Army supply and medical units need to move stores forward, and casualties back, over ground where a vehicle bogs down and a carrying party is exposed. They ask for an unarmed, battery-powered, remotely driven tracked carrier. Two people must be able to slide a stretcher in from either end. The stretcher may overhang both ends.

The buyer equips these units. Their field workshops have hand tools and a welder, and one person must be able to change a battery. The carrier works in rain, mud and stones. If the radio link fails, or a bystander presses a stop, it must stop and hold on the slope.

It carries a flat satellite terminal under open sky: 594 x 383 mm, 56 mm high with its feet, four M6 threads at 520 x 200 mm, 48 V, 75 W.

| Need | Target or limit |
|---|---|
| Volume | 200 a year |
| Works cost, without terminal | aim €28,000 |
| Payload | 300 kg |
| Empty mass | at most 360 kg |
| Length x width x height, closed | at most 1,700 x 1,550 x 1,600 mm |
| Stretcher | 2,300 x 600 mm |
| Loading height | at most 350 mm |
| Clearance between the tracks | at least 200 mm |
| Mean ground pressure, laden | at most 20 kPa |
| Supply and drive power | 48 V, 5 kW |
| Speed | at least 5 km/h |
| Laden, on turf | 30% slope; turn on the spot |
| Kerb | 150 mm |
| Wading | 200 mm |
| Range, laden, on farm tracks | 20 km |
| Each battery | at most 15 kg |
| Tow point, each end | 4,400 N |
| Each lashing point | 3,000 N at 45° |

## Design

**1. What the ground asks for**

I budget 320 kg empty, so 620 kg laden, or 6,080 N. I take rolling resistance as a tenth of the weight.
- A 30% slope (16.7°) needs 6,080 x (0.287 + 0.096) = 2,330 N.
- With 930 mm of track on the ground, 1,070 mm between track centres and a side friction of 0.8, a turn on the spot needs 0.8 x 6,080 x 0.93 / 4 / 1.07 = 1,060 N per track. Rolling adds 300 N.
- The worst wheel load is half the laden weight on one wheel, 3,040 N.

**2. A low bed between the tracks**

A bed across the tracks would be wider. But the track's top run stands 335 mm high at the idler, so 10 mm of room, a 40 mm tube and the floor would put loading at 387 mm. Between the tracks the floor lies at 292 mm. The shelves over the tracks then house batteries and electronics, clear of the water.

The bed is 1,220 mm long, with 800 mm between the shelves. Its 40 x 40 x 2 mm cross tubes span 700 mm. With the whole payload at the middle of one tube, the stress is 2,940 x 700 / 4 / 3,470 = about 150 MPa, which S235 carries.

A stretcher is longer than any bed that fits the length limit, so both ends have a gate that drops flat. Each has two spring bolts, and bent ears press these back as the gate is pushed shut.

**3. Tracks that spread the load and climb**

A 150 mm track would press 6,080 / (2 x 150 x 930) = 21.8 kPa. A 200 mm rubber track gives 16.3 kPa. The idler is small and raised, so the track forms a ramp of about 38° that reaches 187 mm up and meets a kerb on its slope.

Fixed wheels would leave the load on one or two of them over stones. So each side has a rocker with two wheels and a sprung arm with a third, which move about 24 mm each way. The sprocket sits on the frame, where track pull cannot turn a bogie, and serves as the last road wheel.

With 3,040 N on one wheel and the rocker on its stop, the stop pushes with 3,040 x 170 / 75 = 6,900 N. The pivot then carries 7,500 N. Its C45 shaft bends at 3,750 x 41 / 1,534 = 100 MPa in the 25 mm seat.

Two die springs push each idler forward with 2 x 134 x 7 = 1,880 N, about 1 kN in each run of track.

**4. The drive inside the sprocket**

Two 2.5 kW motors steer by speed difference, without clutches or a differential. A chain down from the shelf would run in mud, so a sealed hub reducer lies inside each sprocket, with motor, brake and encoder behind it.

At 25:1, each sprocket gets 8 x 25 x 0.94 = 188 N m. On a 134 mm pitch radius both tracks pull 2,810 N, enough for the slope. One track's 1,406 N just covers the turn's 1,360 N. Speed is 14 x 0.06 m x 120 rpm = 6 km/h.
- 20:1 would pull only 2,250 N, too little for the slope.
- 30:1 would put 451 N m of peak torque on a 400 N m reducer. At 25:1 the peak is 376 N m.

A 10 N m spring-applied brake holds 250 N m at the sprocket, or 1,870 N. The two together hold 3,740 N, against the 1,750 N that the slope pulls.

The price is room. Each drive's cowl reaches 54 mm past the track's inner edge, and comes down to 57 mm above the ground. I slope it beyond the motor so that it rides over stones.

**5. Energy in pieces that one person lifts**

At 608 N of rolling resistance, 20 km takes 3.4 kWh at the tracks. With 80% drive efficiency and about 0.8 kWh for electronics, that makes 5 kWh. Four packs of 48 V and 38 Ah hold 7.3 kWh. One block would weigh 52 kg; each pack weighs 13 kg and has a handle. It drops into a cradle and is strapped down. A socket behind a rubber flap charges all four in place.

**6. One line that stops and holds**

Four stop buttons, one in each pod's nose and one behind each track, lie in series with the contactor's coil and with a transistor that opens when the link is lost. With the rear two alone, a bystander in front would have to walk round 1.5 m of moving carrier. The contactor's auxiliary contact alone feeds the brake coils and the controllers' torque-off inputs. When it drops, both drives are blocked and both brakes close, even while the motors generate.

Cables run along the shelves' inner rims, go down welded ducts past the track's edge, and cross under the bed in a steel trough. Leads to the control case, the arch and the front buttons end in plugs. The front buttons' leads are spirals, so that a pod's front shell can be drawn forward before its plug is pulled. A loose loop would hang onto the track, which runs open below them, and a crushed lead could bridge its button; a spiral draws itself up.

**7. An arch for the terminal**

A central mast would block the stretcher, and a side mast would carry a 594 mm plate off centre. An arch of 40 mm square tube straddles the bed and leaves about 1 m above the floor. It is bolted on over 2 mm shims, through 13 mm holes for M10, because two large weldments never match exactly.

**8. Processes for 200 sets a year**

The cost aim decides against press tools and castings for the body: frame parts and covers are cut from stock.
- Frame: sawn tube, and laser-cut, bent S235 and S355, MAG welded in a jig and powder coated.
- Covers: 1.5 mm DC01, which saves mass; louvres punched on a turret.
- Wheel halves: twelve per carrier, 2,400 a year, repay a mould; PA6-GF30.
- Shafts, axles, hubs, bushes and gate bolts: turned.
- Flaps, fenders and visors: cut with rule dies.
- Bought: tracks, pillow blocks, bearings, die springs, drives, batteries and electrical units.

**9. Order of assembly**

1. Weld and coat the frame; hang the gates.
2. Bolt each sprocket round its reducer and fit it from outside. Add motor, brake and encoder from the belly.
3. Build the bogies on the bench and bolt them under the beams.
4. Fit the idlers, close the tracks with their hinge pins, and set the springs to 44 mm.
5. Fit electrics, harness and trough.
6. Bolt on the arch with its terminal.
7. Strap in the batteries; plug in the front stop buttons and screw on the covers.

For service, a cover comes off with a hex key, a bogie with four bolts once the track is open. The brakes have a latching hand release for towing.

**10. Check against the brief**

The model does not yet have the change named under clearance: its drives still have their motors toward the inside.

- Volume: met by the choice of processes.
- Cost: not costed. Stock sections, bent sheet, one wheel moulding for all positions and bought drives serve it.
- Payload: met at rest by calculation, about 150 of S235's 235 MPa in a cross tube and 100 of C45's 305 MPa in a pivot shaft. Jolts over stones, and fatigue at the square shoulder beside the shaft's 25 mm seat, have yet to be worked out; the frame's welds are to be tested.
- Empty mass: to be tested. The budget is 320 kg; the finished carrier may come nearer 345 kg, still inside 360.
- Size: met, 1,471 x 1,368 x 1,430 mm, with the tracks fully taken up.
- Stretcher: width met, 680 mm at the narrowest place. Whether every pattern's feet land on the bed is to be tested.
- Loading height: met, 292 mm.
- Clearance: missed. It is 228 mm over the middle 762 mm, but 57 mm at the lowest part of the cowls. Before release I ask the buyer whether 200 mm over that middle width is enough; if not, the drives must be turned round, with their motors toward the outside, and the uprights' feet must be cut back to 200 mm. The cowls then need a new tie in place of the bed rail, and make the carrier 1,070 + 200 + 2 x 54 = 1,378 mm wide.
- Ground pressure: met, 16.3 kPa over the belt's full width.
- Supply and power: met, 48 V and 2 x 2.5 kW.
- Speed: met, 6 km/h.
- Slope: met by calculation, 2,810 N against 2,330 N.
- Turn on the spot: to be tested; the margin at rated torque is only 3%, and gone if the carrier weighs 345 kg empty. Peak torque is in reserve.
- Stop and hold: the hold is met by calculation, 3,740 N against 1,750 N; stopping on link loss is to be tested. A bystander finds two stop buttons at the front and two at the rear; any of the four opens the same line. A brake lever left latched after towing would undo the hold: each needs a switch that keeps the drives off, which isn't in the model yet.
- Kerb: to be tested.
- Wading: to be tested. The drives lie mostly under water, and are bought to IP67; the trough's underside is at 228 mm.
- Rain, mud and stones: to be tested, above all mud packing between track and wheels. The electrical units are sealed, and holes in the sprocket discs let mud out.
- Range: to be tested; estimated 5 of 7.3 kWh.
- Battery: met, 13 kg. Changing one means undoing a cover's screws, which I accept because charging is done in place.
- Field repair: covers, bogies and drives unbolt with hand tools, and the steel frame can be welded. Whether the pressed-in wheel bearings can be changed without a press is to be tested.
- Towing: to be tested. The eye sees only 4,400 / (2 x 12 x 8) = 23 MPa beside its hole, but the cross tube above it would by itself bend at 4,400 x 700 / 4 / 3,470 = 222 MPa, so it relies on the floor that is welded to it.
- Lashing: met by the rings, rated at 5 kN; the rails' 2.5 mm wall under their welds is to be tested.
- Terminal: the seat is met, at 4° on the tray and on its four threads; the supply is to be tested. Terminal, router, cameras and link computer take 75 + 12 + 4 + 15 = 106 W before conversion losses, and their feed gives 12 V x 10 A = 120 W. The step up to 48 V must therefore be at least 87 / 101 = 86% efficient; if the link computer's isn't, the terminal needs a 48 V feed of its own.

design.py (build123d, millimetres) builds the pieces and their assembly, and ends with product, the parts list, where each made piece names the folder of its shop programs. Its other words: bodies: what moves as one, the first standing still; joins: how the copies of a body hold; joints: a tree, each at 0 in the pose drawn; stops: copies that meet at the end of a range; couples: gears, screws, belts and cables; rolls: how it runs on the floor; springs: their two ends; cables: drawn only; order: each copy with the way it comes from, and how far; show: about six seconds of the product at work; along: threaded on before the wire is fixed; carries: the load of its use; yearly: how many are made in a year; spec: the ratings, loads, sizes and flows of such a product; drives: what moves each axis; tools: tool points with their payload. Part 1 of 4:

FILE: design.py
"""Tracked ground drone: an unarmed 300 kg carrier. x runs from the nose to the rear; -y is its left side."""

import math
from collections import defaultdict, namedtuple
from contextlib import contextmanager

from build123d import *


# Track units. Within one, y is measured from the middle of its track, outward positive.
TRACK_Y = 535
TRACK_W, BELT_T, TRACK_PITCH, TRACK_LINKS = 200, 10, 60, 50
CLEAT_W, CLEAT_H, CLEAT_BOLT_Y = 166, 15, 52
HORN_W, HORN_H, HORN_ROOT, HORN_TIP, HORN_GAP = 26, 35, 40, 6, 32
RUN_Z = CLEAT_H + BELT_T
WHEEL_R, IDLER_R = 115, 58
TEETH = 14
SPROCKET_R = TEETH * TRACK_PITCH / math.tau - BELT_T / 2
IDLER_X, IDLER_Z = 66, 252
PIVOT_X = (472, 1062)
ROCKER_ARM, BOGIE_SWING = 170, 8  # a wider swing would lift the wheels into the upper run
WHEEL_Z, SPROCKET_Z = RUN_Z + WHEEL_R, RUN_Z + SPROCKET_R
SPROCKET_X = 1232

# Pillow blocks: height of the axis, the foot's sizes, its bolts' spacing and slots, the housing's radius and width, and the ends of the inner ring
Block = namedtuple("Block", "high long wide foot bolts slot radius thick ring")
UCP204, P004 = Block(33.3, 127, 38, 14, 95, (18, 13), 31.5, 22, (-12.7, 18.3)), Block(28, 100, 20, 9, 80, (12, 10), 26, 16, (-7, 16))
BLOCK_Y = 80

# Beams, uprights and shelves
BEAM_T, BEAM_X, BEAM_Z = 4, (197, 1126), (160, 234)
WEB_Y, FLANGE_Y = 55, 101
PIVOT_Z = BEAM_Z[0] - UCP204.high
TIE_D, TIE_WALL, TIE_Z = 40, 5, 202
UPRIGHT_T, UPRIGHT_W, UPRIGHT_KNEE = 4, 86, 200
UPRIGHT_X, UPRIGHT_HOLES_Z = (240, 668, 1083), (238, 292, 320)
SHELF_T, SHELF_Y, SHELF_Z, SHELF_X = 3, 135, 345, (36, 1362)
DECK_Z = SHELF_Z + SHELF_T
RIM_Z, SEAM_Z, SCREW_Z, COVER_PLAY = 396, 372, 386, 0.5
RIM_SLOT, RIM_SLOT_Z = (18, 3), 359  # a little above the bend
DUCT_X, DUCT_Y, DUCT_L, DUCT_W = (335, SPROCKET_X), -116, 90, 20
DUCT_TUBE, DUCT_Z = (100, 25, 1.5), (256, 342)
CABLE_TIES = [(x, y) for x in (560, 780, 1000) for y in (-112, -94)]  # slots
TROUGH_T, TROUGH_W, TROUGH_H, TROUGH_SCREW_X, RIVET_NUT_D = 1.5, 98, 20, 61, 7
GUARD_T, GUARD_X, GUARD_Z = 3, (1330, 1398), (222, 283)
MUD_FLAP_Z, MUD_FLAP_SCREWS = (185, 250), [(y, 238) for y in (-90, 0, 90)]

# Tensioner, measured from the idler's axis along the fork
FORK_RISE = 15
FORK = Plane((IDLER_X, 0, IDLER_Z)).rotated((0, FORK_RISE, 0))
SLIDER_T, SLIDE_PLAY, NOSE_S = 5, 0.3, 52
SLIDER_Y, SEAT_S = WEB_Y - SLIDE_PLAY, P004.high + SLIDER_T
DIE_D, DIE_BORE = 32, 16.4  # die springs ISO 10243, medium load
RECOIL_FREE, RECOIL_L, RECOIL, GUIDE_T = 51, 44, 10, 10  # two springs of 134 N/mm pull the track to 1 kN, and give and take what the bogies' swing asks
NUT_S, THIN_NUT_H, ROD_S, ROD_L = SEAT_S + RECOIL_L + GUIDE_T, 6, 50, 80
LUG_S, LUG_H, LUG_W = 117, 25, 40
ROD_Y = WEB_Y + BEAM_T + LUG_W / 2
SLACKEN, TAKE_UP = 12, 26  # back, to open the track's splice, and forward, as the track stretches
SLIDER_SCREWS, SLIDER_BUSH_D, SLIDER_BUSH_T = ((95, -30), (260, 20)), 16, 3

# Bogies
ROCKER_Y, ROCKER_T, ROCKER_END_R, ROCKER_BELLY = 36, 6, 28, 27
SHAFT_D, SLIP, SPACER_D, SPACER_BORE = 20, 0.04, 26, 20.5
PIVOT_D, PIVOT_SEAT_D, PIVOT_SEAT_Y, PIVOT_SPACER_BORE = 32, 25, 66, 25.5
ROCKER_HORNS = (70, 48)  # half their span at the root and at the tip
WHEEL_HALF_W, WHEEL_WALL, RING_WALL, WHEEL_EDGE, SPOKES, WHEEL_BOLT_R, WHEEL_RING_R = 32, 4.2, 3.2, 1.5, 6, 68, 76
WHEEL_WEB_Z = HORN_GAP / 2
BEARING_6204, K5, N7 = (20, 47, 14), 0.01, -0.02
WHEEL_SEAT_Z, WHEEL_HUB_D, WHEEL_HUB_BORE, WHEEL_COLLAR, WHEEL_PRESS = WHEEL_HALF_W - BEARING_6204[2], 56, 40, (62, 8), 0.08
AXLE_HALF, AXLE_WASHER_T = ROCKER_Y + ROCKER_T - 0.5, 4
ROLLER_W, ROLLER_BORE, PRESS = 24, 30, 0.07

# The third road wheel's arm
STOP_PLATE_X, STOP_PLATE_T = 1092, 8
ARM_SPRING_Z, ARM_SPRING_FREE, ARM_SPRING_L = 212, 76, 61  # 80 N/mm: the wheel carries 600 N when it is level
SPRING_SEAT_T, SPRING_SEAT_H, SPRING_SEAT_TAB = 10, 40, 20
SPRING_SEAT_X = STOP_PLATE_X - ARM_SPRING_L

# Sprocket guard
GUARD_DISC_R, GUARD_DISC_T, GUARD_LUG, GUARD_LUG_Z = 112, 4, (36, 52, 6), 192
GUARD_SCREWS = [(BEAM_X[1] + 21, GUARD_LUG_Z + k * 13) for k in (-1, 1)]

# Drive
DISC_T, DISC_Y, STAR_T, STAR_ROOT = 8, HORN_GAP / 2, 12, 90
SPROCKET_SPACER_T = DISC_Y - STAR_T / 2
TOOTH = ((94, 13), (109, 8.3), (123.5, 10.8), (127, 9.6))  # radius and half width: foot, waist, nose and tip
DRIVE_Y, DRIVE_PLATE_T = -31, 8
CASE_D, CASE_FLANGE, CASE_BOLT_R, REDUCER_L, PILOT_D, CARRIER_BOLT_R = 130, 165, 75, 83, 60, 45
MOTOR_D, MOTOR_L, MOTOR_BOLT_R, BRAKE_D, BRAKE_L, BRAKE_BOLT_R, ENCODER_L, ENCODER_BOLT_R = 170, 72, 77, 100, 28, 42, 12, 31
MOTOR_Y = DRIVE_Y - DRIVE_PLATE_T
COWL_T, COWL_BEVEL, COWL_L = 3, 45, MOTOR_L + BRAKE_L + ENCODER_L + 3
RATIO, MOTOR_NM, MOTOR_PEAK_NM, MOTOR_RPM, EFFICIENCY = 25, 8, 16, 3000, 0.94

# Bed
BED_X, BED_Z, TUBE = (60, 1280), 290, 40
RAIL_W, RAIL_WALL, TUBE_WALL, TUBE_R = 50, 2.5, 2, 4
BED_Y = TRACK_Y - SHELF_Y - RAIL_W
CROSS_X = (BED_X[0] + TUBE / 2, *UPRIGHT_X, BED_X[1] - TUBE / 2)
FLOOR_T = 2
LASHING_X, LASHING_Y = (160, 500, 840, 1180), 386
TOW_T, TOW_REACH, TOW_HOLE = 8, 30, 24

# Gates, measured from the lower tube
GATE_GAP, GATE_Z, GATE_Y, GATE_H = 50, 312, 352, 240
GATE_X = (BED_X[0] - GATE_GAP, BED_X[1] + GATE_GAP)  # the rear gate is like the front one
POST_T, POST_W, POST_FRONT, POST_BACK = 2, 64, -21, 16
GATE_TUBE_D, GATE_TUBE_WALL, GATE_ROD_D, GATE_RODS_Z = 22, 2, 8, (61, 149)
GATE_PIVOT, GATE_PIN_D, GATE_PIN_L, GATE_LUG_T, GATE_LUG_BORE = (26, -12), 12, 10, 5, 16  # lowered, the gate lies 2 under the floor
CHEEK_Y, CHEEK_T, PEG_D, EAR_X, EAR_L, EAR_LEAN = GATE_Y + GATE_LUG_T + 2, 6, 12, -20, 28, 22
PEGS = ((-30, GATE_PIVOT[1] - GATE_PIVOT[0] + POST_FRONT - PEG_D / 2), (POST_BACK + PEG_D / 2, 55))
BOLT_Z, BOLT_D, BOLT_L, BOLT_THROW, BOLT_CLIP = 80, 10, 79, 11, 52
KNOB_D, KNOB_T, NECK_D, NECK_Z = 22, 7, 8, (-19, -3)
SPRING_D, SPRING_WIRE, SPRING_COILS, SPRING_FREE = 16, 1.2, 11, 66
SPRING_L = BOLT_CLIP - 3 - POST_T

# Pods
SKIN_T = 1.5
POD_Y, POD_TOP, POD_CHAMFER, POD_SEAM, POD_END = SHELF_Y + COVER_PLAY + SKIN_T, 605, 26.5, 331, 690
NOSE_Z, NOSE_LEAN, CHIN_LEAN, CHIN_L = (405, 492), 17, 27, 66
BROW = Plane((0, 0, NOSE_Z[1]), x_dir=(0, -1, 0), z_dir=(-math.cos(math.radians(NOSE_LEAN)), 0, math.sin(math.radians(NOSE_LEAN))))
CHIN = Plane((0, 0, NOSE_Z[0]), x_dir=(0, 1, 0), z_dir=(-math.cos(math.radians(CHIN_LEAN)), 0, -math.sin(math.radians(CHIN_LEAN))))
WINDOW_W, WINDOW_H, VISOR_T, VISOR_STRIP_W = 230, 48, 2, 18
VISOR_SCREWS = ((-116, 96), (-84, 108), (-28, 108), (28, 108), (84, 108), (116, 96))
LOUVRE_L, LOUVRE_W, LOUVRE_H = 140, 16, 8
LOUVRE_X, LOUVRE_Z = (180, 472), [452 + 26.5 * k for k in range(5)]
FRONT_SCREWS_X, REAR_SCREWS_X = (32, 183), (417, 608)
HASP_X, HASP_Z, HASP_R, HASP_T = 344, 464, 31, 2
TAB_T, TAB_W, TAB_RISE, TAB_SCREWS_X = 4, 36, 53, (264, 282)
WAY_Y, WAY_Z = 88, SCREW_Z  # the corner of the cable way under each end wall
RUBBER_T, FLAP_X, FLAP_W, FLAP_Z, FLAP_SCREW_Z, HATCH_Z = 3, 492, 74, (405, 566), 555, 480

# Rear battery boxes
BOX_X, BOX_Y, BOX_Z, BOX_CHAMFER = (702, 1042), SHELF_Y - SHELF_T - COVER_PLAY, (352, 552), 26
BOX_SCREWS_X, BAND_X, BAND_W, BAND_SCREWS = (815, 947), (741, 1004), 72, (-16, 16)
HANDLE_X, HANDLE_T, HANDLE_W, HANDLE_H, HANDLE_SCREW_Y, EYE_Y = (812, 1020), 3, 36, 30, 93, 32

# Arch and tray
FOOT_T, FOOT_X, FOOT_TOP, FOOT_HOLES_X = 3, (1046, 1372), 403, (1099, 1200, 1301)
FOOT_SHIM_T, FOOT_HOLE, FOOT_RIM_Z, FOOT_PAD = 2, 13, 386, (204, 76, 4)
FOOT_Y, ARCH_BASE = SHELF_Y + FOOT_SHIM_T, FOOT_TOP + FOOT_PAD[2]
RIB_T, RIB_X, RIB_Z = 4, (1143, 1281), 366
RIB_SOCKETS = {"antenna": (-93, 380), "stop": (-115, 380)}
ARCH_X, ARCH_Y, ARCH_KNEE, ARCH_TOP = 1163, 608, 1097, 1313
HOOPS_X, BRACE_TOP, BRACE_LEAN, BRACE_GAP = (ARCH_X, ARCH_X + TUBE), 1007, 7.5, 0.2
BRACE_X = HOOPS_X[1] + BRACE_GAP + (BRACE_TOP - ARCH_BASE) * math.tan(math.radians(BRACE_LEAN))
ARCH_CABLE_Y, CABLE_HOLE = 290, 22
TRAY_T, TRAY_L, TRAY_Y, TRAY_RIM, TRAY_TILT, TRAY_SLOT_X = 2, 424, 357, 57, 4, 60
TRAY = Plane((1002, 0, 1373)).rotated((0, TRAY_TILT, 0))
TERMINAL, TERMINAL_X, TERMINAL_FEET, TERMINAL_SCREWS = (383, 594, 36), 204, 20, (200, 520)
ROUTER, ROUTER_X, ROUTER_DROP, ROUTER_SCREW_Y = (44, 500, 38), 116, 38, 150

# Inside the pods
BULKHEAD_T, BULKHEAD_X, BULKHEAD_TOP, BULKHEAD_SCREWS = 3, 95, 575, ((113, -108), (113, 108))
LAMP, LAMP_Z, LAMP_SCREW_Y, CAMERA_Y = (59, 160, 40), 515, 55, 98
FRONT_STOP = (-90, 448)  # y and z of the stop button in the nose, and of its socket on the bulkhead behind it
COMPUTER, COMPUTER_Z, COMPUTER_SCREW_Y = (32, 130, 70), 420, 72
BATTERY, BATTERY_X, BATTERY_Y = (290, 160, 185), (530, 885), 22
PAD_T, PAD_SET, PAD_W = 5, 3.5, 20  # free, squeezed
CRADLE_T, CRADLE_H, CRADLE_LEAN, CRADLE_PLAY = 1.5, 32, 8, 1
STRAP_X, STRAP_W, STRAP_T, STRAP_Z, STRAP_SLOT = (-90, 90), 25, 1.2, 20, 5
BATTERY_Z = CRADLE_T + PAD_SET
PANEL_T, PANEL_Y, PANEL_SCREW_Z = 5, -90, 26
CONTROLLER_AT, CONTROLLER_HOLES = (220, 80), [(x, y) for x in (-73, 73) for y in (-35, 35)]
FUSE_BOX_AT, FUSE_BOX_HOLES = (305, -30), [(0, -55), (0, 55)]
CONTACTOR_AT, CONTACTOR_HOLES = (190, -10), [(-47, 0), (47, 0)]
CONVERTER_AT, CONVERTER_HOLES = (190, -85), [(-44, 0), (44, 0)]
CASE_AT, CASE_HOLES, CASE = (200, -45), [(x, y) for x in (-40, 40) for y in (-63, 63)], (130, 110, 36)
GASKET_T, GASKET_SET, LID_STOP_D = 3, 2, 6.5  # free, squeezed
LID_T, LID_HOLES = 3, [(x, y) for x in (-59, 59) for y in (-49, 49)]
SOCKETS = [(x, y) for y in (-30, 30) for x in (-36, -12, 12, 36)] + [(0, 0)]
BOARD_PLUGS = ("left lamp", "coil", "left drive", "supply", "computer", "right lamp", "right drive", "stop", "front stop")  # one under each socket
BOARD, BOARD_CORNER, BOARD_Z, BOARD_HOLES = (106, 84, 1.6), 3, 11, [(x, y) for x in (-48, 48) for y in (-18, 18)]

# Metric fasteners: pitch, clearance hole, socket head, key, hexagon across flats, hexagon head height, nut height
METRIC = {3: (0.5, 3.4, 5.5, 2.5, 5.5, 2, 2.4), 4: (0.7, 4.5, 7, 3, 7, 2.8, 3.2), 5: (0.8, 5.5, 8.5, 4, 8, 3.5, 4.7), 6: (1, 6.6, 10, 5, 10, 4, 5.2),
          8: (1.25, 9, 13, 6, 13, 5.3, 6.8), 10: (1.5, 11, 16, 8, 16, 6.4, 8.4), 12: (1.75, 13.5, 18, 10, 18, 7.5, 10.8)}
PITCH = {d: row[0] for d, row in METRIC.items()}
CLEAR = {d: row[1] for d, row in METRIC.items()}
PILOT_HOLE, TAPPING_CLEAR = 3.3, 4.5  # for 4.2 tapping screws
CLINCH_HOLE = {5: 6.4, 6: 8.7}
WELD_HOLE = {8: 10.5, 10: 12.5}  # for the collar of a weld nut DIN 929
SINK_D = 2.24 * 8  # countersink for ISO 10642 M8
LOCK_WASHER_T, WHEEL_WASHER_T = 2.5, 1.6
SIDES = (-1, 1)
BASE = (Align.CENTER, Align.CENTER, Align.MIN)
TOP = (Align.CENTER, Align.CENTER, Align.MAX)
CUT = Mode.SUBTRACT


def sin(degrees):
    return math.sin(math.radians(degrees))


def cos(degrees):
    return math.cos(math.radians(degrees))


def tan(degrees):
    return math.tan(math.radians(degrees))


def ring_of(radius, count, start=0):
    return [(radius * cos(start + 360 * k / count), radius * sin(start + 360 * k / count)) for k in range(count)]


def side_view(y):
    """The upright plane at y, sketched in (x, z). It extrudes toward -y."""
    return Plane.XZ.offset(-y)


def on_fork(along, up):
    point = FORK.from_local_coords((along, 0, up))
    return point.X, point.Z


def bent(points, t):
    """The section of a bent sheet, t thick to the left of the points, with inside radii of t."""
    path = [Vector(*p) for p in points]
    ways = [(b - a).normalized() for a, b in zip(path, path[1:])]
    lefts = [Vector(-w.Y, w.X) for w in ways]
    back = [path[0] + lefts[0] * t, *(p + (m + n) * (t / (1 + m.dot(n))) for p, m, n in zip(path[1:], lefts, lefts[1:])), path[-1] + lefts[-1] * t]
    with BuildSketch() as section:
        Polygon(*path, *back[::-1], align=None)
        for p, q, before, after in zip(path[1:], back[1:], ways, ways[1:]):
            outer, inner = (p, q) if before.cross(after).Z > 0 else (q, p)
            fillet(section.vertices().sort_by_distance(inner)[0], t)
            fillet(section.vertices().sort_by_distance(outer)[0], 2 * t)
    return section.sketch


def outline(*points):
    with BuildSketch() as shape:
        Polygon(*points, align=None)
    return shape.sketch


def circles(d, spots):
    with BuildSketch() as shape:
        with Locations(*spots):
            Circle(d / 2)
    return shape.sketch


def stepped(*rows):
    """Half the section of a round piece, from (diameter, z) rows, to be revolved about z."""
    return Plane.XZ * outline(*((d / 2, z) for d, z in rows))


def tapped_hole(d, depth):
    """Half the section of a blind tapped hole that runs from z = 0 down, with the drill's run-out and point."""
    core, end = round(d - PITCH[d] + 0.01, 1), depth + 3 * PITCH[d]
    return stepped((0, 0), (d, 0), (d, -depth), (core, -depth), (core, -end), (0, -end - core / 2 / tan(70)))


def hood_line(half, low, top, bevel):
    """The outside of a cover with two chamfered shoulders."""
    return [(half, low), (half, top - bevel), (half - bevel, top), (bevel - half, top), (-half, top - bevel), (-half, low)]


def shifted(origin, spots):
    return [(origin[0] + x, origin[1] + y) for x, y in spots]


# ---------------------------------------------------------------- frame


def beam(side):
    """A channel with a raised nose. The web has the slider's two slots."""
    (front, rear), (low, high) = BEAM_X, BEAM_Z
    root = 2 * BEAM_T + 2
    with BuildPart() as part:
        extrude(Plane.YZ.offset(front) * bent([(FLANGE_Y, high), (WEB_Y, high), (WEB_Y, low), (FLANGE_Y, low)], BEAM_T), rear - front)
        with BuildSketch(side_view(WEB_Y + BEAM_T)):
            Polygon(on_fork(NOSE_S, 34), on_fork(NOSE_S, -47), (front - 8, low + root), (front + 1, low + root), (front + 1, high - root), (front - 6, high - root),
                    (front - 6, high + 18), align=None)
        extrude(amount=BEAM_T)
        with BuildSketch(side_view(WEB_Y + BEAM_T)):
            with Locations(*[on_fork(s + (SLACKEN - TAKE_UP) / 2, up) for s, up in SLIDER_SCREWS]):
                SlotOverall(TAKE_UP + SLACKEN + SLIDER_BUSH_D, SLIDER_BUSH_D + 2 * SLIDE_PLAY, rotation=-FORK_RISE)
            with Locations(*[(x, TIE_Z) for x in PIVOT_X]):
                Circle(7)
        extrude(amount=BEAM_T, mode=CUT)
        extrude(Plane.XY.offset(low) * circles(WELD_HOLE[10], [(x + k * UCP204.bolts / 2, BLOCK_Y) for x in PIVOT_X for k in SIDES]), BEAM_T, mode=CUT)
        if side < 0:
            mirror(about=Plane.XZ, mode=Mode.REPLACE)
    return part.part


def make_beam_left():
    return beam(-1)


def make_beam_right():
    return beam(1)


def make_beam_tie():
    """Ties two beams together and stops the rocker under it."""
    with BuildPart() as part:
        Cylinder(TIE_D / 2, 2 * WEB_Y)
        Hole(TIE_D / 2 - TIE_WALL)
    return part.part


def make_stop_plate():
    """Ties two beams together at the rear. It seats the wheel arm's spring and ends the arm's swing"""
    with BuildPart() as part:
        with BuildSketch():
            with Locations((0, sum(BEAM_Z) / 2)):
                RectangleRounded(2 * WEB_Y, BEAM_Z[1] - BEAM_Z[0], 4)
            with Locations((0, ARM_SPRING_Z)):
                Circle(10 / 2, mode=CUT)
        extrude(amount=STOP_PLATE_T)
    return part.part


LUG_L = (BEAM_X[0] - IDLER_X) / cos(FORK_RISE) - LUG_S


def make_tension_lug():
    """Welded into the corner between a beam's nose and the first upright, it holds the tension rod"""
    slant = LUG_H / 2 * tan(FORK_RISE)
    with BuildPart() as part:
        extrude(Plane.XZ * outline((-LUG_H / 2, 0), (LUG_H / 2, 0), (LUG_H / 2, LUG_L - slant), (-LUG_H / 2, LUG_L + slant)), LUG_W / 2, both=True)
        Hole(12 / 2)
    return part.part


def make_upright():
    """A channel whose sides are gussets, with a sloped foot. Each gusset fills the beam's section, and sweeps out over its upper flange."""
    half, t, (low, high) = UPRIGHT_W / 2, UPRIGHT_T, BEAM_Z
    web, snipe, play, toe = WEB_Y + BEAM_T, 5, 0.15, (FLANGE_Y + 3.4, low + 1)
    sweep, waist = (FLANGE_Y - 26, high + 3), (FLANGE_Y + 5, high + 40)
    under, over, floor = high - BEAM_T - play, high + play, low + BEAM_T + play
    foot = Plane((0, *toe), x_dir=(-1, 0, 0), z_dir=(0, UPRIGHT_KNEE - toe[1], toe[0] - SHELF_Y))
    with BuildPart() as part:
        extrude(Plane.XY.offset(low) * bent([(half, web), (half, SHELF_Y), (-half, SHELF_Y), (-half, web)], t), SHELF_Z - low)
        with BuildSketch(Plane.YZ):
            with BuildLine():
                Polyline(sweep, (sweep[0], over), (FLANGE_Y, over), (FLANGE_Y, under), (web + snipe, under), (web, under - snipe), (web, floor + snipe), (web + snipe, floor),
                         (FLANGE_Y + 5, floor), (SHELF_Y - 3 * t, UPRIGHT_KNEE - 15), (SHELF_Y - 3 * t, UPRIGHT_KNEE + 6), (SHELF_Y, UPRIGHT_KNEE + 6), (SHELF_Y, SHELF_Z),
                         (SHELF_Y - 26, SHELF_Z), waist)
                RadiusArc(waist, sweep, 42)
            make_face()
        extrude(amount=half, both=True, mode=Mode.INTERSECT)
        extrude(Plane.YZ * bent([toe, (SHELF_Y, UPRIGHT_KNEE), (SHELF_Y, UPRIGHT_KNEE + 10)], t), half - 2 * t, both=True)
        extrude(side_view(SHELF_Y) * circles(12, [(0, z) for z in UPRIGHT_HOLES_Z]), t, mode=CUT)
        with BuildSketch(foot):
            with Locations((0, 22)):
                SlotOverall(36, 14)
        extrude(amount=-t, mode=CUT)
    return part.part


def deck_holes(side):
    """The clinch nuts under a shelf's floor, by thread."""
    own = shifted(CASE_AT, CASE_HOLES) if side > 0 else shifted(CONTACTOR_AT, CONTACTOR_HOLES) + shifted(CONVERTER_AT, CONVERTER_HOLES)
    return {6: BULKHEAD_SCREWS, 5: shifted(CONTROLLER_AT, CONTROLLER_HOLES) + shifted(FUSE_BOX_AT, FUSE_BOX_HOLES) + own}


def shelf(side):
    """The tray over one track. Pod, box and arch foot are screwed to its rims."""
    front, rear = SHELF_X
    tab = (BOX_SCREWS_X[0] - 15, BOX_SCREWS_X[1] + 15)
    with BuildPart() as part:
        extrude(Plane.YZ * bent([(-SHELF_Y, RIM_Z), (-SHELF_Y, SHELF_Z), (SHELF_Y, SHELF_Z), (SHELF_Y, RIM_Z)], SHELF_T), rear)
        with BuildSketch(Plane.XZ):
            Polygon((front, SHELF_Z), (rear, SHELF_Z), (rear, FOOT_RIM_Z), (FOOT_X[0] + 4, FOOT_RIM_Z), (FOOT_X[0] + 4, SEAM_Z), (tab[1], SEAM_Z), (tab[1], RIM_Z), (tab[0], RIM_Z),
                    (tab[0], SEAM_Z), (POD_END - 4, SEAM_Z), (POD_END - 4, RIM_Z), (front - 21, RIM_Z), (front, SHELF_Z + 8), align=None)
        extrude(amount=SHELF_Y, both=True, mode=Mode.INTERSECT)
        with BuildSketch(Plane.XZ):
            with Locations(*[(x, SCREW_Z) for x in FRONT_SCREWS_X + REAR_SCREWS_X]):
                Circle(CLINCH_HOLE[6] / 2)
            with Locations(*[(x, SCREW_Z) for x in BOX_SCREWS_X]):
                Circle(CLEAR[6] / 2)
            with Locations(*[(x, SEAM_Z) for x in FOOT_HOLES_X[:2]]):
                Circle(WELD_HOLE[10] / 2)
            with Locations(*[(x, RIM_SLOT_Z) for x in UPRIGHT_X[:2]]):
                SlotOverall(*RIM_SLOT)
        extrude(amount=SHELF_Y, both=True, mode=CUT)
        for d, spot in ((CLINCH_HOLE[6], (HASP_X, SCREW_Z)), (WELD_HOLE[10], (FOOT_HOLES_X[2], SEAM_Z))):
            extrude(side_view(SHELF_Y) * circles(d, [spot]), SHELF_T, mode=CUT)
        with BuildSketch(Plane.XY.offset(SHELF_Z)):
            with Locations((front, 0)):
                RectangleRounded(2 * (BULKHEAD_X - front), TRACK_W + 16, 10)
            with Locations(*[(x, DUCT_Y) for x in DUCT_X]):
                SlotOverall(DUCT_L, DUCT_W)
            for d, spots in deck_holes(side).items():
                with Locations(*spots):
                    Circle(CLINCH_HOLE[d] / 2)
            with Locations(*CABLE_TIES):
                SlotOverall(10, 4)
        extrude(amount=SHELF_T, mode=CUT)
        if side < 0:
            mirror(about=Plane.XZ, mode=Mode.REPLACE)
    return part.part


def make_shelf_left():
    return shelf(-1)


def make_shelf_right():
    return shelf(1)


def rear_guard(side):
    """Wraps the back of a track. Its outer wing arches over the sprocket to the last upright."""
    half, (post, rear), (low, high) = SHELF_Y - 2 * SHELF_T, GUARD_X, GUARD_Z
    with BuildPart() as part:
        extrude(Plane.XY.offset(low) * bent([(post, -half), (rear, -half), (rear, half), (post, half)], GUARD_T), high - low)
        for y in (half, GUARD_T - half):
            extrude(side_view(y) * outline((post + 6, high), (SHELF_X[1] + 6, high), (SHELF_X[1], SHELF_Z), (post, SHELF_Z)), GUARD_T)
        with BuildSketch(side_view(half)):
            with BuildLine():
                Polyline((1216, 263), (post, high), (post, low), (1232, low))
                RadiusArc((1232, low), (BEAM_X[1], 282), -150)
                Line((BEAM_X[1], 282), (BEAM_X[1], 297))
                RadiusArc((BEAM_X[1], 297), (1216, 263), 170)
            make_face()
        extrude(amount=GUARD_T)
        extrude(Plane.YZ.offset(rear) * circles(CLINCH_HOLE[6], MUD_FLAP_SCREWS), -GUARD_T, mode=CUT)
        if side < 0:
            mirror(about=Plane.XZ, mode=Mode.REPLACE)
    return part.part


def make_rear_guard_left():
    return rear_guard(-1)


def make_rear_guard_right():
    return rear_guard(1)


def make_mud_flap():
    with BuildPart() as part:
        with BuildSketch():
            with Locations((0, sum(MUD_FLAP_Z) / 2)):
                RectangleRounded(TRACK_W + 40, MUD_FLAP_Z[1] - MUD_FLAP_Z[0], 8)
            with Locations(*MUD_FLAP_SCREWS):
                Circle(CLEAR[6] / 2, mode=CUT)
        extrude(amount=RUBBER_T)
    return part.part


def box_section(w=TUBE, wall=TUBE_WALL):
    with BuildSketch() as section:
        RectangleRounded(w, TUBE, TUBE_R)
        RectangleRounded(w - 2 * wall, TUBE - 2 * wall, TUBE_R - wall, mode=CUT)
    return section.sketch


RAIL_Y = BED_Y + RAIL_W / 2
TROUGH_SCREWS_X = [DUCT_X[0] + k * TROUGH_SCREW_X for k in SIDES]


def make_bed_rail():
    with BuildPart() as part:
        extrude(box_section(RAIL_W, RAIL_WALL), BED_X[1] - BED_X[0])
        extrude(side_view(-TUBE / 2) * circles(RIVET_NUT_D, [(0, x - BED_X[0]) for x in TROUGH_SCREWS_X]), -RAIL_WALL, mode=CUT)
    return part.part


def make_cross_tube():
    with BuildPart() as part:
        extrude(box_section(), BED_Y, both=True)
    return part.part


def make_bed_floor():
    """Welded to the rails and cross tubes, with an apron at each end."""
    front, rear, top = BED_X[0] - FLOOR_T, BED_X[1] + FLOOR_T, BED_Z + FLOOR_T
    with BuildPart() as part:
        extrude(Plane.XZ * bent([(rear, BED_Z - TUBE), (rear, top), (front, top), (front, BED_Z - TUBE)], FLOOR_T), BED_Y + TUBE_R, both=True)
        with Locations(*[(x, k * (BED_Y + 8), BED_Z) for x in BED_X for k in SIDES]):
            Box(4 * FLOOR_T, 20, 2 * TUBE, mode=CUT)
        with BuildSketch(Plane.XY.offset(BED_Z)):
            with Locations(((front + rear) / 2, 0)):
                with GridLocations(340, 200, 4, 3):
                    Circle(6)
        extrude(amount=FLOOR_T, mode=CUT)
        with BuildSketch(Plane.YZ):
            with Locations((0, BED_Z - TUBE)):
                with GridLocations(200, 0, 2, 1):
                    RectangleRounded(60, 48, 6)
        extrude(amount=rear, mode=CUT)
    return part.part


def make_tow_eye():
    """Lies under an end cross tube. x = 0 is the tube's outer face"""
    with BuildPart() as part:
        with BuildSketch():
            Polygon((TUBE, -TUBE), (TUBE, TUBE), (0, TUBE), (-TOW_REACH, TOW_HOLE), (-TOW_REACH, -TOW_HOLE), (0, -TUBE), align=None)
            with Locations((-TOW_REACH, 0)):
                Circle(TOW_HOLE)
                Circle(TOW_HOLE / 2, mode=CUT)
        extrude(amount=TOW_T)
    return part.part


def make_cable_duct():
    """Stands beside a rail and takes the cables past the edge of the running track."""
    wide, deep, wall = DUCT_TUBE
    with BuildPart() as part:
        with BuildSketch():
            RectangleRounded(wide, deep, 2 * wall)
            RectangleRounded(wide - 2 * wall, deep - 2 * wall, wall, mode=CUT)
        extrude(amount=DUCT_Z[1] - DUCT_Z[0])
    return part.part


def make_cable_trough():
    """Screwed under the rails, it shields the cables from one duct to the other. They are tied to its slots, which also drain it"""
    half, brim, end = TROUGH_W / 2, TROUGH_SCREW_X + 10, TRACK_Y - SHELF_Y + DUCT_TUBE[1]
    with BuildPart() as part:
        extrude(Plane.XZ * bent([(brim, 0), (half, 0), (half, -TROUGH_H), (-half, -TROUGH_H), (-half, 0), (-brim, 0)], TROUGH_T), end, both=True)
        with Locations(*[(0, k * end, 0) for k in SIDES]):
            Box(2 * brim, 2 * (end - RAIL_Y - 20), 6 * TROUGH_T, mode=CUT)
        with BuildSketch():
            with GridLocations(2 * TROUGH_SCREW_X, 2 * RAIL_Y, 2, 2):
                Circle(6 / 2)
            with GridLocations(40, 320, 3, 3):
                SlotOverall(10, 4, rotation=90)
        extrude(amount=-TROUGH_H - TROUGH_T, mode=CUT)
    return part.part


def make_switch_panel():
    """Stands behind a pod's flap, for the isolator or the charging socket"""
    with BuildPart() as part:
        with BuildSketch():
            Rectangle(FLAP_W, HATCH_Z + 42 - DECK_Z, align=(Align.CENTER, Align.MIN))
            with Locations((0, HATCH_Z - DECK_Z)):
                Circle(16, mode=CUT)
                with GridLocations(0, 2 * PANEL_SCREW_Z, 1, 2):
                    Circle(CLEAR[4] / 2, mode=CUT)
        extrude(amount=PANEL_T)
    return part.part


# ---------------------------------------------------------------- idlers and bogies


def slider(side):
    """Slides on the inside of a beam's nose and carries one of the idler's pillow blocks."""
    half, inner, root = P004.long / 2 + 1, SLIDER_Y - SLIDER_T, P004.high + 17
    with BuildPart() as part:
        extrude(bent([(P004.high, FLANGE_Y), (P004.high, inner), (root, inner)], SLIDER_T), half, both=True)
        with BuildSketch(side_view(SLIDER_Y)):
            Polygon((root, half), (root, -half), (108, -half), (276, 4), (276, 38), (172, half), align=None)
            with Locations(*SLIDER_SCREWS):
                Circle(WELD_HOLE[8] / 2, mode=CUT)
        extrude(amount=SLIDER_T)
        extrude(Plane.YZ.offset(P004.high) * circles(CLEAR[8], [(BLOCK_Y, k * P004.bolts / 2) for k in SIDES]), SLIDER_T, mode=CUT)
        if side < 0:
            mirror(about=Plane.XZ, mode=Mode.REPLACE)
    return part.part


def make_slider_left():
    return slider(-1)


def make_slider_right():
    return slider(1)


SLIDER_BUSH_L, SLIDER_BUSH_BORE, GUIDE_BORE = BEAM_T + 2 * SLIDE_PLAY, 8.5, 12.5
HOOK_HOLE, HOOK_HOLES = 5, [Plane((x, y, GUIDE_T / 2), z_dir=(x, y, 0)) for x, y in ring_of(DIE_D / 2, 4, 45)]


def make_slider_bush():
    """Screwed hard onto a slider, it runs in the beam's slot and holds the web with play"""
    d, top = SLIDER_BUSH_D, SLIDER_BUSH_L + SLIDER_BUSH_T
    with BuildPart() as part:
        revolve(stepped((SLIDER_BUSH_BORE, 0), (d - 0.6, 0), (d, 0.3), (d, SLIDER_BUSH_L), (d + 8, SLIDER_BUSH_L), (d + 8, top), (SLIDER_BUSH_BORE, top)))
    return part.part


def make_spring_guide():
    """A round nut for a hook spanner, whose spigot carries the recoil spring. The slider meets its tip before the spring is overloaded"""
    d, tip = DIE_BORE - 0.6, RECOIL - RECOIL_L
    with BuildPart() as part:
        revolve(stepped((GUIDE_BORE, tip), (d - 0.8, tip), (d, tip + 0.4), (d, 0), (DIE_D, 0), (DIE_D, GUIDE_T - 0.5), (DIE_D - 1, GUIDE_T), (12, GUIDE_T), (12, 0), (GUIDE_BORE, 0)))
        for seat in HOOK_HOLES:
            revolve(seat * stepped((0, 1), (HOOK_HOLE, 1), (HOOK_HOLE, -HOOK_HOLE), (0, -1.3 * HOOK_HOLE)), Axis(seat.origin, seat.z_dir), mode=CUT)
    return part.part


def shaft(*steps, lead=1):
    """Half the section of a shaft that is alike at both ends, from (diameter, end) steps; each step has a lead-in."""
    rows, start = [], 0
    for d, end in steps:
        rows += [(d, start), (d, end - lead), (d - 2 * lead, end)]
        start = end
    rows = rows[1:] + [(0, start)]
    return stepped(*rows, *((d, -z) for d, z in rows[::-1]))


def make_idler_shaft():
    with BuildPart() as part:
        revolve(shaft((36, HORN_GAP / 2), (ROLLER_BORE + PRESS, HORN_GAP / 2 + ROLLER_W + 1), (26, BLOCK_Y + P004.ring[0]), (SHAFT_D - SLIP, FLANGE_Y), lead=0.8))
    return part.part


def make_idler_roller():
    with BuildPart() as part:
        Cylinder(IDLER_R, ROLLER_W, align=BASE)
        chamfer(part.edges().filter_by(GeomType.CIRCLE), 1.5)
        Hole(ROLLER_BORE / 2)
        chamfer(part.edges().filter_by(GeomType.CIRCLE).sort_by(SortBy.RADIUS)[:2], 0.8)
    return part.part


WHEEL_RISE = WHEEL_Z - PIVOT_Z


def make_rocker():
    """About its pivot: two arms, and two horns that meet the tie at the ends of the swing."""
    rise, tie, play, (root, tip) = WHEEL_RISE, TIE_Z - PIVOT_Z, 1, ROCKER_HORNS
    swing = BOGIE_SWING - math.degrees(play / tie)
    ends = [(k * ROCKER_ARM, rise) for k in SIDES]
    with BuildPart() as part:
        with BuildSketch():
            Polygon((-ROCKER_ARM, rise - ROCKER_END_R), (-40, -ROCKER_BELLY), (40, -ROCKER_BELLY), (ROCKER_ARM, rise - ROCKER_END_R), (ROCKER_ARM, rise + ROCKER_END_R),
                    (root, rise + ROCKER_END_R), (tip, tie + 5), (-tip, tie + 5), (-root, rise + ROCKER_END_R), (-ROCKER_ARM, rise + ROCKER_END_R), align=None)
            with Locations(*ends):
                Circle(ROCKER_END_R)
            with BuildLine(mode=Mode.PRIVATE) as path:
                CenterArc((0, 0), tie, 90 - swing, 2 * swing)
            SlotArc(path.wire(), TIE_D + 2 * play, mode=CUT)
            Circle(PIVOT_SEAT_D / 2, mode=CUT)
            with Locations(*ends):
                Circle(SHAFT_D / 2, mode=CUT)
        extrude(amount=ROCKER_T)
    return part.part


def turned(point, degrees):
    return point[0] * cos(degrees) - point[1] * sin(degrees), point[0] * sin(degrees) + point[1] * cos(degrees)


def make_wheel_arm():
    """Two carry the third road wheel. Their horns hold the spring seat, and meet the stop plate's face at full bump; their tails meet its edge at full droop."""
    rise, face, edge, seat = WHEEL_RISE, STOP_PLATE_X - PIVOT_X[1], BEAM_Z[0] - PIVOT_Z, ARM_SPRING_Z - PIVOT_Z
    front = SPRING_SEAT_X - PIVOT_X[1] - SPRING_SEAT_T
    tail = [turned((x, edge), -BOGIE_SWING) for x in (face + STOP_PLATE_T, face - 14)]
    horn = [turned((face, z), BOGIE_SWING) for z in (seat - 15, seat + 19)]
    with BuildPart() as part:
        with BuildSketch():
            Polygon((-ROCKER_ARM, rise - ROCKER_END_R), (-40, -ROCKER_BELLY), (22, -ROCKER_BELLY), (tail[0][0], -6), *tail, *horn, (front - 13, horn[1][1]),
                    (front - 30, rise + ROCKER_END_R), (-ROCKER_ARM, rise + ROCKER_END_R), align=None)
            with Locations((-ROCKER_ARM, rise)):
                Circle(ROCKER_END_R)
                Circle(SHAFT_D / 2, mode=CUT)
            Circle(PIVOT_SEAT_D / 2, mode=CUT)
            with Locations((front - 0.1, seat)):
                Rectangle(SPRING_SEAT_T + 0.2, SPRING_SEAT_TAB + 0.3, align=(Align.MIN, Align.CENTER), mode=CUT)
        extrude(amount=ROCKER_T)
    return part.part


def make_spring_seat():
    """Its tabs sit in the horns of two wheel arms. A screw's head centres the spring"""
    with BuildPart() as part:
        with BuildSketch():
            Rectangle(2 * ROCKER_Y - 0.2, SPRING_SEAT_H)
            Rectangle(2 * (ROCKER_Y + ROCKER_T), SPRING_SEAT_TAB)
            Circle(10 / 2, mode=CUT)
        extrude(amount=SPRING_SEAT_T)
    return part.part


def make_pivot_shaft():
    """Each seat carries a side plate and its spacer, and ends just short of the pillow block's ring."""
    with BuildPart() as part:
        revolve(shaft((PIVOT_D, ROCKER_Y), (PIVOT_SEAT_D - SLIP, PIVOT_SEAT_Y), (SHAFT_D - SLIP, FLANGE_Y)))
    return part.part


def spacer(d, bore, length):
    with BuildPart() as part:
        Cylinder(d / 2, length, align=BASE)
        Hole(bore / 2)
        chamfer(part.edges().filter_by(GeomType.CIRCLE).sort_by(SortBy.RADIUS)[2:], 0.4)
    return part.part


def make_pivot_spacer():
    return spacer(PIVOT_D, PIVOT_SPACER_BORE, BLOCK_Y + UCP204.ring[0] - ROCKER_Y - ROCKER_T)


def make_wheel_spacer():
    return spacer(SPACER_D, SPACER_BORE, ROCKER_Y - WHEEL_HALF_W)


AXLE_THREAD = 18


def make_wheel_axle():
    """Seats for two 6204 bearings, and a spigot for each rocker plate."""
    with BuildPart() as part:
        revolve(stepped(*(rows := [(0, AXLE_HALF), (SHAFT_D - SLIP - 1.6, AXLE_HALF), (SHAFT_D - SLIP, AXLE_HALF - 0.8), (SHAFT_D - SLIP, WHEEL_HALF_W + 1), (SHAFT_D + K5, WHEEL_HALF_W),
                                   (SHAFT_D + K5, WHEEL_SEAT_Z), (24, WHEEL_SEAT_Z), (25, WHEEL_SEAT_Z - 0.5)]), *((d, -z) for d, z in rows[::-1])))
        for end in (Pos(0, 0, AXLE_HALF), Pos(0, 0, -AXLE_HALF) * Rot(180, 0, 0)):
            revolve(end * tapped_hole(10, AXLE_THREAD), mode=CUT)
    return part.part


def make_wheel_hub():
    """Holds both bearings of a road wheel in line, and centres its two halves"""
    seat, (collar, wide) = BEARING_6204[1] + N7, WHEEL_COLLAR
    rows = [(WHEEL_HUB_BORE, WHEEL_SEAT_Z), (seat, WHEEL_SEAT_Z), (seat, WHEEL_HALF_W - 0.6), (seat + 1.2, WHEEL_HALF_W), (WHEEL_HUB_D - 2, WHEEL_HALF_W),
            (WHEEL_HUB_D, WHEEL_HALF_W - 1), (WHEEL_HUB_D, wide / 2), (collar, wide / 2)]
    with BuildPart() as part:
        revolve(stepped(*rows, *((d, -z) for d, z in rows[::-1])))
    return part.part


WHEEL_BOLTS = ring_of(WHEEL_BOLT_R, SPOKES, 180 / SPOKES)


def make_wheel_half():
    """Moulded; two go back to back, and their smooth webs guide the track's horns. They are bolted together on a ring just inside the horns, and so form a closed box."""
    w, web, top, collar = WHEEL_WALL, WHEEL_WEB_Z, WHEEL_HALF_W, WHEEL_COLLAR[1] / 2
    bore, tyre, ring, lean, rib = WHEEL_HUB_D - WHEEL_PRESS, 2 * WHEEL_R, 2 * WHEEL_RING_R, 0.4, 3
    hub, band, well = bore + 2 * RING_WALL, tyre - 2 * RING_WALL, ring - 2 * RING_WALL
    with BuildPart() as part:
        with BuildSketch(Plane.XZ) as section:
            Polygon(*((d / 2, z) for d, z in ((bore, collar), (hub - lean, collar), (hub, web), (well, web), (well + lean, 0), (ring - lean, 0), (ring, web), (tyre - 2 * WHEEL_EDGE, web),
                                              (tyre, web + WHEEL_EDGE), (tyre - lean, top), (band + lean, top), (band, web + w), (hub, web + w), (hub - lean, top),
                                              (bore + 1.2, top), (bore, top - 0.6))), align=None)
            roots = [(hub, web), (well, web), (ring, web), (hub, web + w), (band, web + w)]
            fillet([section.vertices().sort_by_distance((d / 2, z, 0))[0] for d, z in roots], 1.2)
        revolve(axis=Axis.Z)
        # Spokes, the ribs between them, those behind the bolts, and those in the box: root, tip, radii, number and first angle
        for root, tip, inner, outer, count, start in ((web + w, top - 0.5, hub / 2, band / 2, SPOKES, 0), (web + w, top - 1, 48, band / 2, 2 * SPOKES, 90 / SPOKES),
                                                      (web + w, top - 1, WHEEL_BOLT_R + 10, band / 2, SPOKES, 180 / SPOKES), (web, collar + 1, hub / 2, well / 2, 2 * SPOKES, 0)):
            with BuildSketch(Plane.XY.offset(root)):
                with PolarLocations((inner + outer) / 2, count, start):
                    Rectangle(outer - inner + RING_WALL, rib)
            extrude(amount=tip - root, taper=0.6)
        extrude(Plane.XY.offset(web) * circles(14.6, WHEEL_BOLTS), -web, taper=1)
        extrude(circles(CLEAR[6] + 0.9, WHEEL_BOLTS), web + w, taper=1, mode=CUT)
    return part.part


def make_sprocket_guard():
    """The pierced round plate outside a sprocket. x = 0 is the sprocket's axis."""
    with BuildPart() as part:
        with BuildSketch():
            Circle(GUARD_DISC_R)
            with Locations((BEAM_X[1] + 3 - SPROCKET_X, 0)):
                Rectangle(GUARD_DISC_R, 2 * GUARD_DISC_R, align=(Align.MAX, Align.CENTER), mode=CUT)
            Circle(16, mode=CUT)
            with PolarLocations(75, 4, 45):
                SlotOverall(30, 16, mode=CUT)
            with Locations(*shifted((-SPROCKET_X, -SPROCKET_Z), GUARD_SCREWS)):
                Circle(CLEAR[8] / 2, mode=CUT)
        extrude(amount=GUARD_DISC_T)
    return part.part


def make_guard_lug():
    """Welded to the end of an outer beam"""
    with BuildPart() as part:
        with BuildSketch():
            Rectangle(*GUARD_LUG[:2], align=(Align.MIN, Align.CENTER))
            with Locations(*shifted((-BEAM_X[1], -GUARD_LUG_Z), GUARD_SCREWS)):
                Circle(8 / 2, mode=CUT)
        extrude(amount=GUARD_LUG[2])
    return part.part


# ---------------------------------------------------------------- drive
# The reducer lies inside the sprocket and the motor under the track's inner half. A plate between them carries both, on a cowl that is welded to beam, upright and rail.

CASE_BOLTS, CARRIER_BOLTS, MOTOR_BOLTS = ring_of(CASE_BOLT_R, 8), ring_of(CARRIER_BOLT_R, 8, 22.5), ring_of(MOTOR_BOLT_R, 4, 45)
COWL_X, COWL_Z = SPROCKET_X - BEAM_X[1], BED_Z - TUBE - SPROCKET_Z
COWL_LINE = hood_line(COWL_X, 0, COWL_Z, COWL_BEVEL)


def make_drive_plate():
    """z = 0 faces the sprocket. The reducer's screws are countersunk under the motor."""
    with BuildPart() as part:
        with BuildSketch() as shape:
            Polygon(*COWL_LINE[1:-1], *((-x, -y) for x, y in COWL_LINE[1:-1]), align=None)
            fillet(shape.vertices(), 2 * COWL_T)
            Circle(PILOT_D / 2 + 0.15, mode=CUT)
            with Locations(*MOTOR_BOLTS):
                Circle(6 / 2, mode=CUT)
        extrude(amount=DRIVE_PLATE_T)
        with Locations(*[(x, y, DRIVE_PLATE_T) for x, y in CARRIER_BOLTS]):
            CounterSinkHole(CLEAR[8] / 2, SINK_D / 2, counter_sink_angle=90)
    return part.part


def make_drive_cowl():
    """The upper half of the cowl, with the slot for the motor's cables. It is open toward the belly, for air and for the brake's lever."""
    with BuildPart() as part:
        extrude(bent(COWL_LINE, COWL_T), COWL_L)
        with BuildSketch(side_view(COWL_Z)):
            with Locations((0, MOTOR_Y - DUCT_Y)):
                SlotOverall(DUCT_L, DUCT_W)
        extrude(amount=COWL_T, mode=CUT)
    return part.part


def make_drive_skid():
    """The lower half of the cowl. Beyond the motor it is cut back at a slope, so that it rides over stones."""
    keel, slope, corner = MOTOR_L + 2, COWL_BEVEL * math.sqrt(2), 2 * COWL_T
    with BuildPart() as part:
        extrude(bent(COWL_LINE, COWL_T), COWL_L)
        with Locations((0, COWL_Z, keel)):
            Box(2 * (COWL_X - COWL_BEVEL), 4 * COWL_T, COWL_L, align=BASE, mode=CUT)
        for k in SIDES:
            with BuildSketch(Plane((k * (COWL_X - COWL_BEVEL), COWL_Z, 0), x_dir=(0, 0, 1), z_dir=(k, 1, 0))):
                Polygon((keel, -k * corner), (keel, k * corner), (COWL_L, k * (slope - corner)), (COWL_L, -k * corner), align=None)
            extrude(amount=2 * COWL_T, both=True, mode=CUT)
    return part.part


def sprocket_ring(d, bolt=CLEAR[8]):
    """A ring that is centred on the reducer's case and bolted to its flange."""
    with BuildSketch() as shape:
        Circle(d / 2)
        Circle(CASE_D / 2 + 0.15, mode=CUT)
        with Locations(*CASE_BOLTS):
            Circle(bolt / 2, mode=CUT)
    return shape.sketch


def sprocket_disc(bolt):
    """One on each side of the star carries the belt and guides its horns. Its holes let mud out."""
    with BuildPart() as part:
        with BuildSketch():
            add(sprocket_ring(2 * SPROCKET_R, bolt))
            with PolarLocations(103, TEETH):
                Circle(13, mode=CUT)
        extrude(amount=DISC_T)
    return part.part


def make_sprocket_disc():
    return sprocket_disc(CLEAR[8])


def make_tapped_disc():
    return sprocket_disc(8)


def make_sprocket_spacer():
    with BuildPart() as part:
        extrude(sprocket_ring(2 * STAR_ROOT), SPROCKET_SPACER_T)
    return part.part


def make_sprocket_star():
    """The noses of its teeth drive the track's horns close to the belt. Their waists let the horns' tips swing in and out."""
    foot, waist, nose, tip = TOOTH
    under = lambda point: (point[0], -point[1])
    root = (STAR_ROOT - 4, foot[1] + 6)
    with BuildSketch() as tooth:
        with BuildLine():
            Polyline(under(foot), under(root), root, foot)
            ThreePointArc(foot, waist, nose)
            Polyline(nose, tip, under(tip), under(nose))
            ThreePointArc(under(nose), under(waist), under(foot))
        make_face()
    with BuildPart() as part:
        with BuildSketch():
            add(sprocket_ring(2 * STAR_ROOT))
            with PolarLocations(0, TEETH, loop_normals()[0] + 180 / TEETH):
                add(tooth.sketch)
        extrude(amount=STAR_T)
    return part.part

# ---------------------------------------------------------------- gates


def gate_cheek(side):
    """Stands on the end of a bed rail; carries the gate's pivot, its two stop pegs and the hole for its bolt. As the gate is pushed shut, the bent ear presses the bolt back."""
    bed, (peg_x, peg_z), top, ear_z, root = BED_Z - GATE_Z, PEGS[0], BOLT_Z + 15, 44, EAR_X + 8
    with BuildPart() as part:
        with BuildSketch(side_view(CHEEK_T)):
            Polygon((peg_x - 13, peg_z - 13), (peg_x + 13, peg_z - 13), (GATE_GAP, -52), (GATE_GAP, bed), (110, bed), (110, bed + 10), (38, 66), (14, top), (root, top),
                    (root, -20), (peg_x - 13, peg_z + 10), align=None)
        extrude(amount=CHEEK_T)
        extrude(Plane.XY.offset(ear_z) * bent([(EAR_X - EAR_L * cos(EAR_LEAN), EAR_L * sin(EAR_LEAN)), (EAR_X, 0), (root, 0)], CHEEK_T), top - ear_z)
        with BuildSketch(side_view(CHEEK_T)):
            with Locations(GATE_PIVOT):
                Circle(10 / 2)
            with Locations((0, BOLT_Z)):
                Circle(BOLT_D / 2 + 0.75)
            with Locations(*PEGS):
                Circle(PEG_D / 2 + 0.1)
        extrude(amount=CHEEK_T, mode=CUT)
        if side < 0:
            mirror(about=Plane.XZ, mode=Mode.REPLACE)
    return part.part


def make_gate_cheek_left():
    return gate_cheek(-1)


def make_gate_cheek_right():
    return gate_cheek(1)


def make_gate_lug():
    """Welded to an outer post, round the open end of the lower tube; it carries the pivot's bush."""
    x, z = GATE_PIVOT
    with BuildPart() as part:
        with BuildSketch():
            Polygon((-17, 30), (-17, -8), (5, -28), (x, z - 14), (x + 9, z + 10), (12, 30), align=None)
            with Locations(GATE_PIVOT):
                Circle(14.5)
                Circle(GATE_LUG_BORE / 2, mode=CUT)
            Circle(GATE_TUBE_D / 2 - GATE_TUBE_WALL, mode=CUT)
        extrude(amount=GATE_LUG_T)
    return part.part


def make_gate_post():
    half, t, top, knee, toe = POST_W / 2, POST_T, GATE_H + 14, -6, -31
    with BuildPart() as part:
        extrude(Plane.XY.offset(toe) * bent([(POST_BACK, half), (POST_FRONT, half), (POST_FRONT, -half), (POST_BACK, -half)], t), top - toe)
        with BuildSketch(Plane.XZ):
            Polygon((POST_FRONT, top), (POST_FRONT, 0), (POST_FRONT + 3 * t, 0), (POST_FRONT + 3 * t, knee - 3 * t), (POST_FRONT + knee - toe, toe), (POST_BACK, toe), (POST_BACK, top), align=None)
            with Locations((0, 0), (0, GATE_H)):
                Circle(GATE_TUBE_D / 2 + 0.1, mode=CUT)
            with Locations(*[(0, z) for z in GATE_RODS_Z]):
                Circle(GATE_ROD_D / 2 + 0.1, mode=CUT)
            with Locations((0, BOLT_Z)):
                Circle(BOLT_D / 2 + 0.15, mode=CUT)
        extrude(amount=half, both=True, mode=Mode.INTERSECT)
        extrude(Plane.XZ * bent([(POST_FRONT, 4), (POST_FRONT, knee), (POST_FRONT + knee - toe, toe)], t), half - 2 * t, both=True)
        with BuildSketch(Plane.YZ.offset(POST_FRONT)):
            with Locations((0, 122), (0, 198)):
                Circle(6.5)
                with Locations((0, -11)):
                    SlotOverall(24, 6, rotation=90)
            with Locations((0, 43)):
                Circle(3)
        extrude(amount=t, mode=CUT)
    return part.part


def make_gate_tube():
    with BuildPart() as part:
        Cylinder(GATE_TUBE_D / 2, 2 * GATE_Y)
        Hole(GATE_TUBE_D / 2 - GATE_TUBE_WALL)
    return part.part


def make_gate_rod():
    with BuildPart() as part:
        Cylinder(GATE_ROD_D / 2, 2 * GATE_Y)
    return part.part


def make_gate_bush():
    """z = 0 is the lug's outer face."""
    seat, bore, flange = GATE_LUG_BORE - 0.3, GATE_PIN_D + 0.2, CHEEK_Y - GATE_Y - GATE_LUG_T - 0.5
    end = flange + 1 - GATE_PIN_L
    with BuildPart() as part:
        revolve(stepped((bore, flange), (bore, end), (seat - 1, end), (seat, end + 0.5), (seat, 0), (24, 0), (24, flange)))
    return part.part


CLIP_D, CLIP_GROOVE = 8, 1.1  # DIN 6799
SLEEVE_BORE = BOLT_D + 0.2


def make_gate_bolt():
    """A spring bolt. Two fingers hook into the neck behind its knob. z = 0 is its shoulder."""
    (knob, collar), end = NECK_Z, NECK_Z[0] - KNOB_T
    with BuildPart() as part:
        revolve(stepped((0, end), (KNOB_D - 4, end), (KNOB_D, end + 2), (KNOB_D, knob), (NECK_D, knob), (NECK_D, collar), (KNOB_D - 4, collar), (KNOB_D - 4, 0), (BOLT_D, 0),
                        (BOLT_D, BOLT_CLIP), (CLIP_D, BOLT_CLIP), (CLIP_D, BOLT_CLIP + CLIP_GROOVE), (BOLT_D, BOLT_CLIP + CLIP_GROOVE), (BOLT_D, BOLT_L - 1.5), (BOLT_D - 3, BOLT_L), (0, BOLT_L)))
    return part.part


def make_bolt_sleeve():
    """Seats and guides the spring, and stops the bolt when it is drawn"""
    bore, start, seat = SLEEVE_BORE, POST_T + BOLT_THROW, POST_T + SPRING_L
    with BuildPart() as part:
        revolve(stepped((bore, start), (12.4, start), (13.2, start + 0.4), (13.2, seat), (18, seat), (18, BOLT_CLIP), (bore, BOLT_CLIP)))
    return part.part


def make_bolt_spring():
    with BuildPart() as part:
        Cylinder(SPRING_D / 2, SPRING_L, align=BASE)
        Hole(SPRING_D / 2 - SPRING_WIRE)
    return part.part


# ---------------------------------------------------------------- pods and boxes

POD_LINE = hood_line(POD_Y, SEAM_Z, POD_TOP, POD_CHAMFER)
BOX_LINE = hood_line(BOX_Y, *BOX_Z, BOX_CHAMFER)


def louvre():
    """The shape that a louvre punch raises, open toward -y."""
    l, w, h = LOUVRE_L / 2, LOUVRE_W / 2, LOUVRE_H
    with BuildPart() as hood:
        extrude(Plane.YZ * outline((-w, 0), (w, 0), (-w, h)), l, both=True)
        extrude(Plane.XZ * outline((-l, 0), (l, 0), (l - h, h), (h - l, h)), w, both=True, mode=Mode.INTERSECT)
    return hood.part


def louvre_places(x, walls):
    return [Plane((x, k * POD_Y, z), x_dir=(-k, 0, 0), z_dir=(0, k, 0)).location for k in walls for z in LOUVRE_Z]


def with_louvres(shell, places):
    with BuildPart() as part:
        add(shell)
        add([place * louvre() for place in places])
        add([place * Pos(0, 0, -SKIN_T) * louvre() for place in places], mode=CUT)
    return part.part


def front_shell():
    shoulder = POD_TOP - POD_CHAMFER
    brow, roof = (shoulder + SKIN_T - NOSE_Z[1]) * tan(NOSE_LEAN), (POD_TOP - NOSE_Z[1]) * tan(NOSE_LEAN)
    slope = POD_CHAMFER * math.sqrt(2)
    with BuildPart() as part:
        extrude(Plane.YZ * bent(POD_LINE, SKIN_T), POD_SEAM)
        with BuildSketch(Plane.XZ):
            Polygon((0, SEAM_Z), ((NOSE_Z[0] - SEAM_Z) * tan(CHIN_LEAN), SEAM_Z), (0, NOSE_Z[0]), align=None)
            Polygon((0, NOSE_Z[1]), (brow, shoulder - 2), (brow, POD_TOP), (0, POD_TOP), align=None)
        extrude(amount=POD_Y, both=True, mode=CUT)
        for k in SIDES:
            with BuildSketch(Plane((0, k * POD_Y, shoulder), x_dir=(1, 0, 0), z_dir=(0, -1, -k))):
                Polygon((0, 2), (brow, 2), (roof, slope - 2), (roof, slope + 3), (0, slope + 3), align=None)
            extrude(amount=3 * SKIN_T, both=True, mode=CUT)
        with BuildSketch(Plane.XY.offset(POD_TOP)):
            Rectangle(2 * roof, 2 * (POD_Y - POD_CHAMFER))
            with Locations(*[(x, 0) for x in TAB_SCREWS_X]):
                Circle(PILOT_HOLE / 2)
        extrude(amount=-2 * SKIN_T, mode=CUT)
        extrude(Plane.XZ * circles(CLEAR[6], [(x, SCREW_Z) for x in FRONT_SCREWS_X]), POD_Y, both=True, mode=CUT)
    return part.part


FRONT_LOUVRES = louvre_places(LOUVRE_X[0], SIDES)


def make_pod_front():
    return with_louvres(front_shell(), FRONT_LOUVRES)
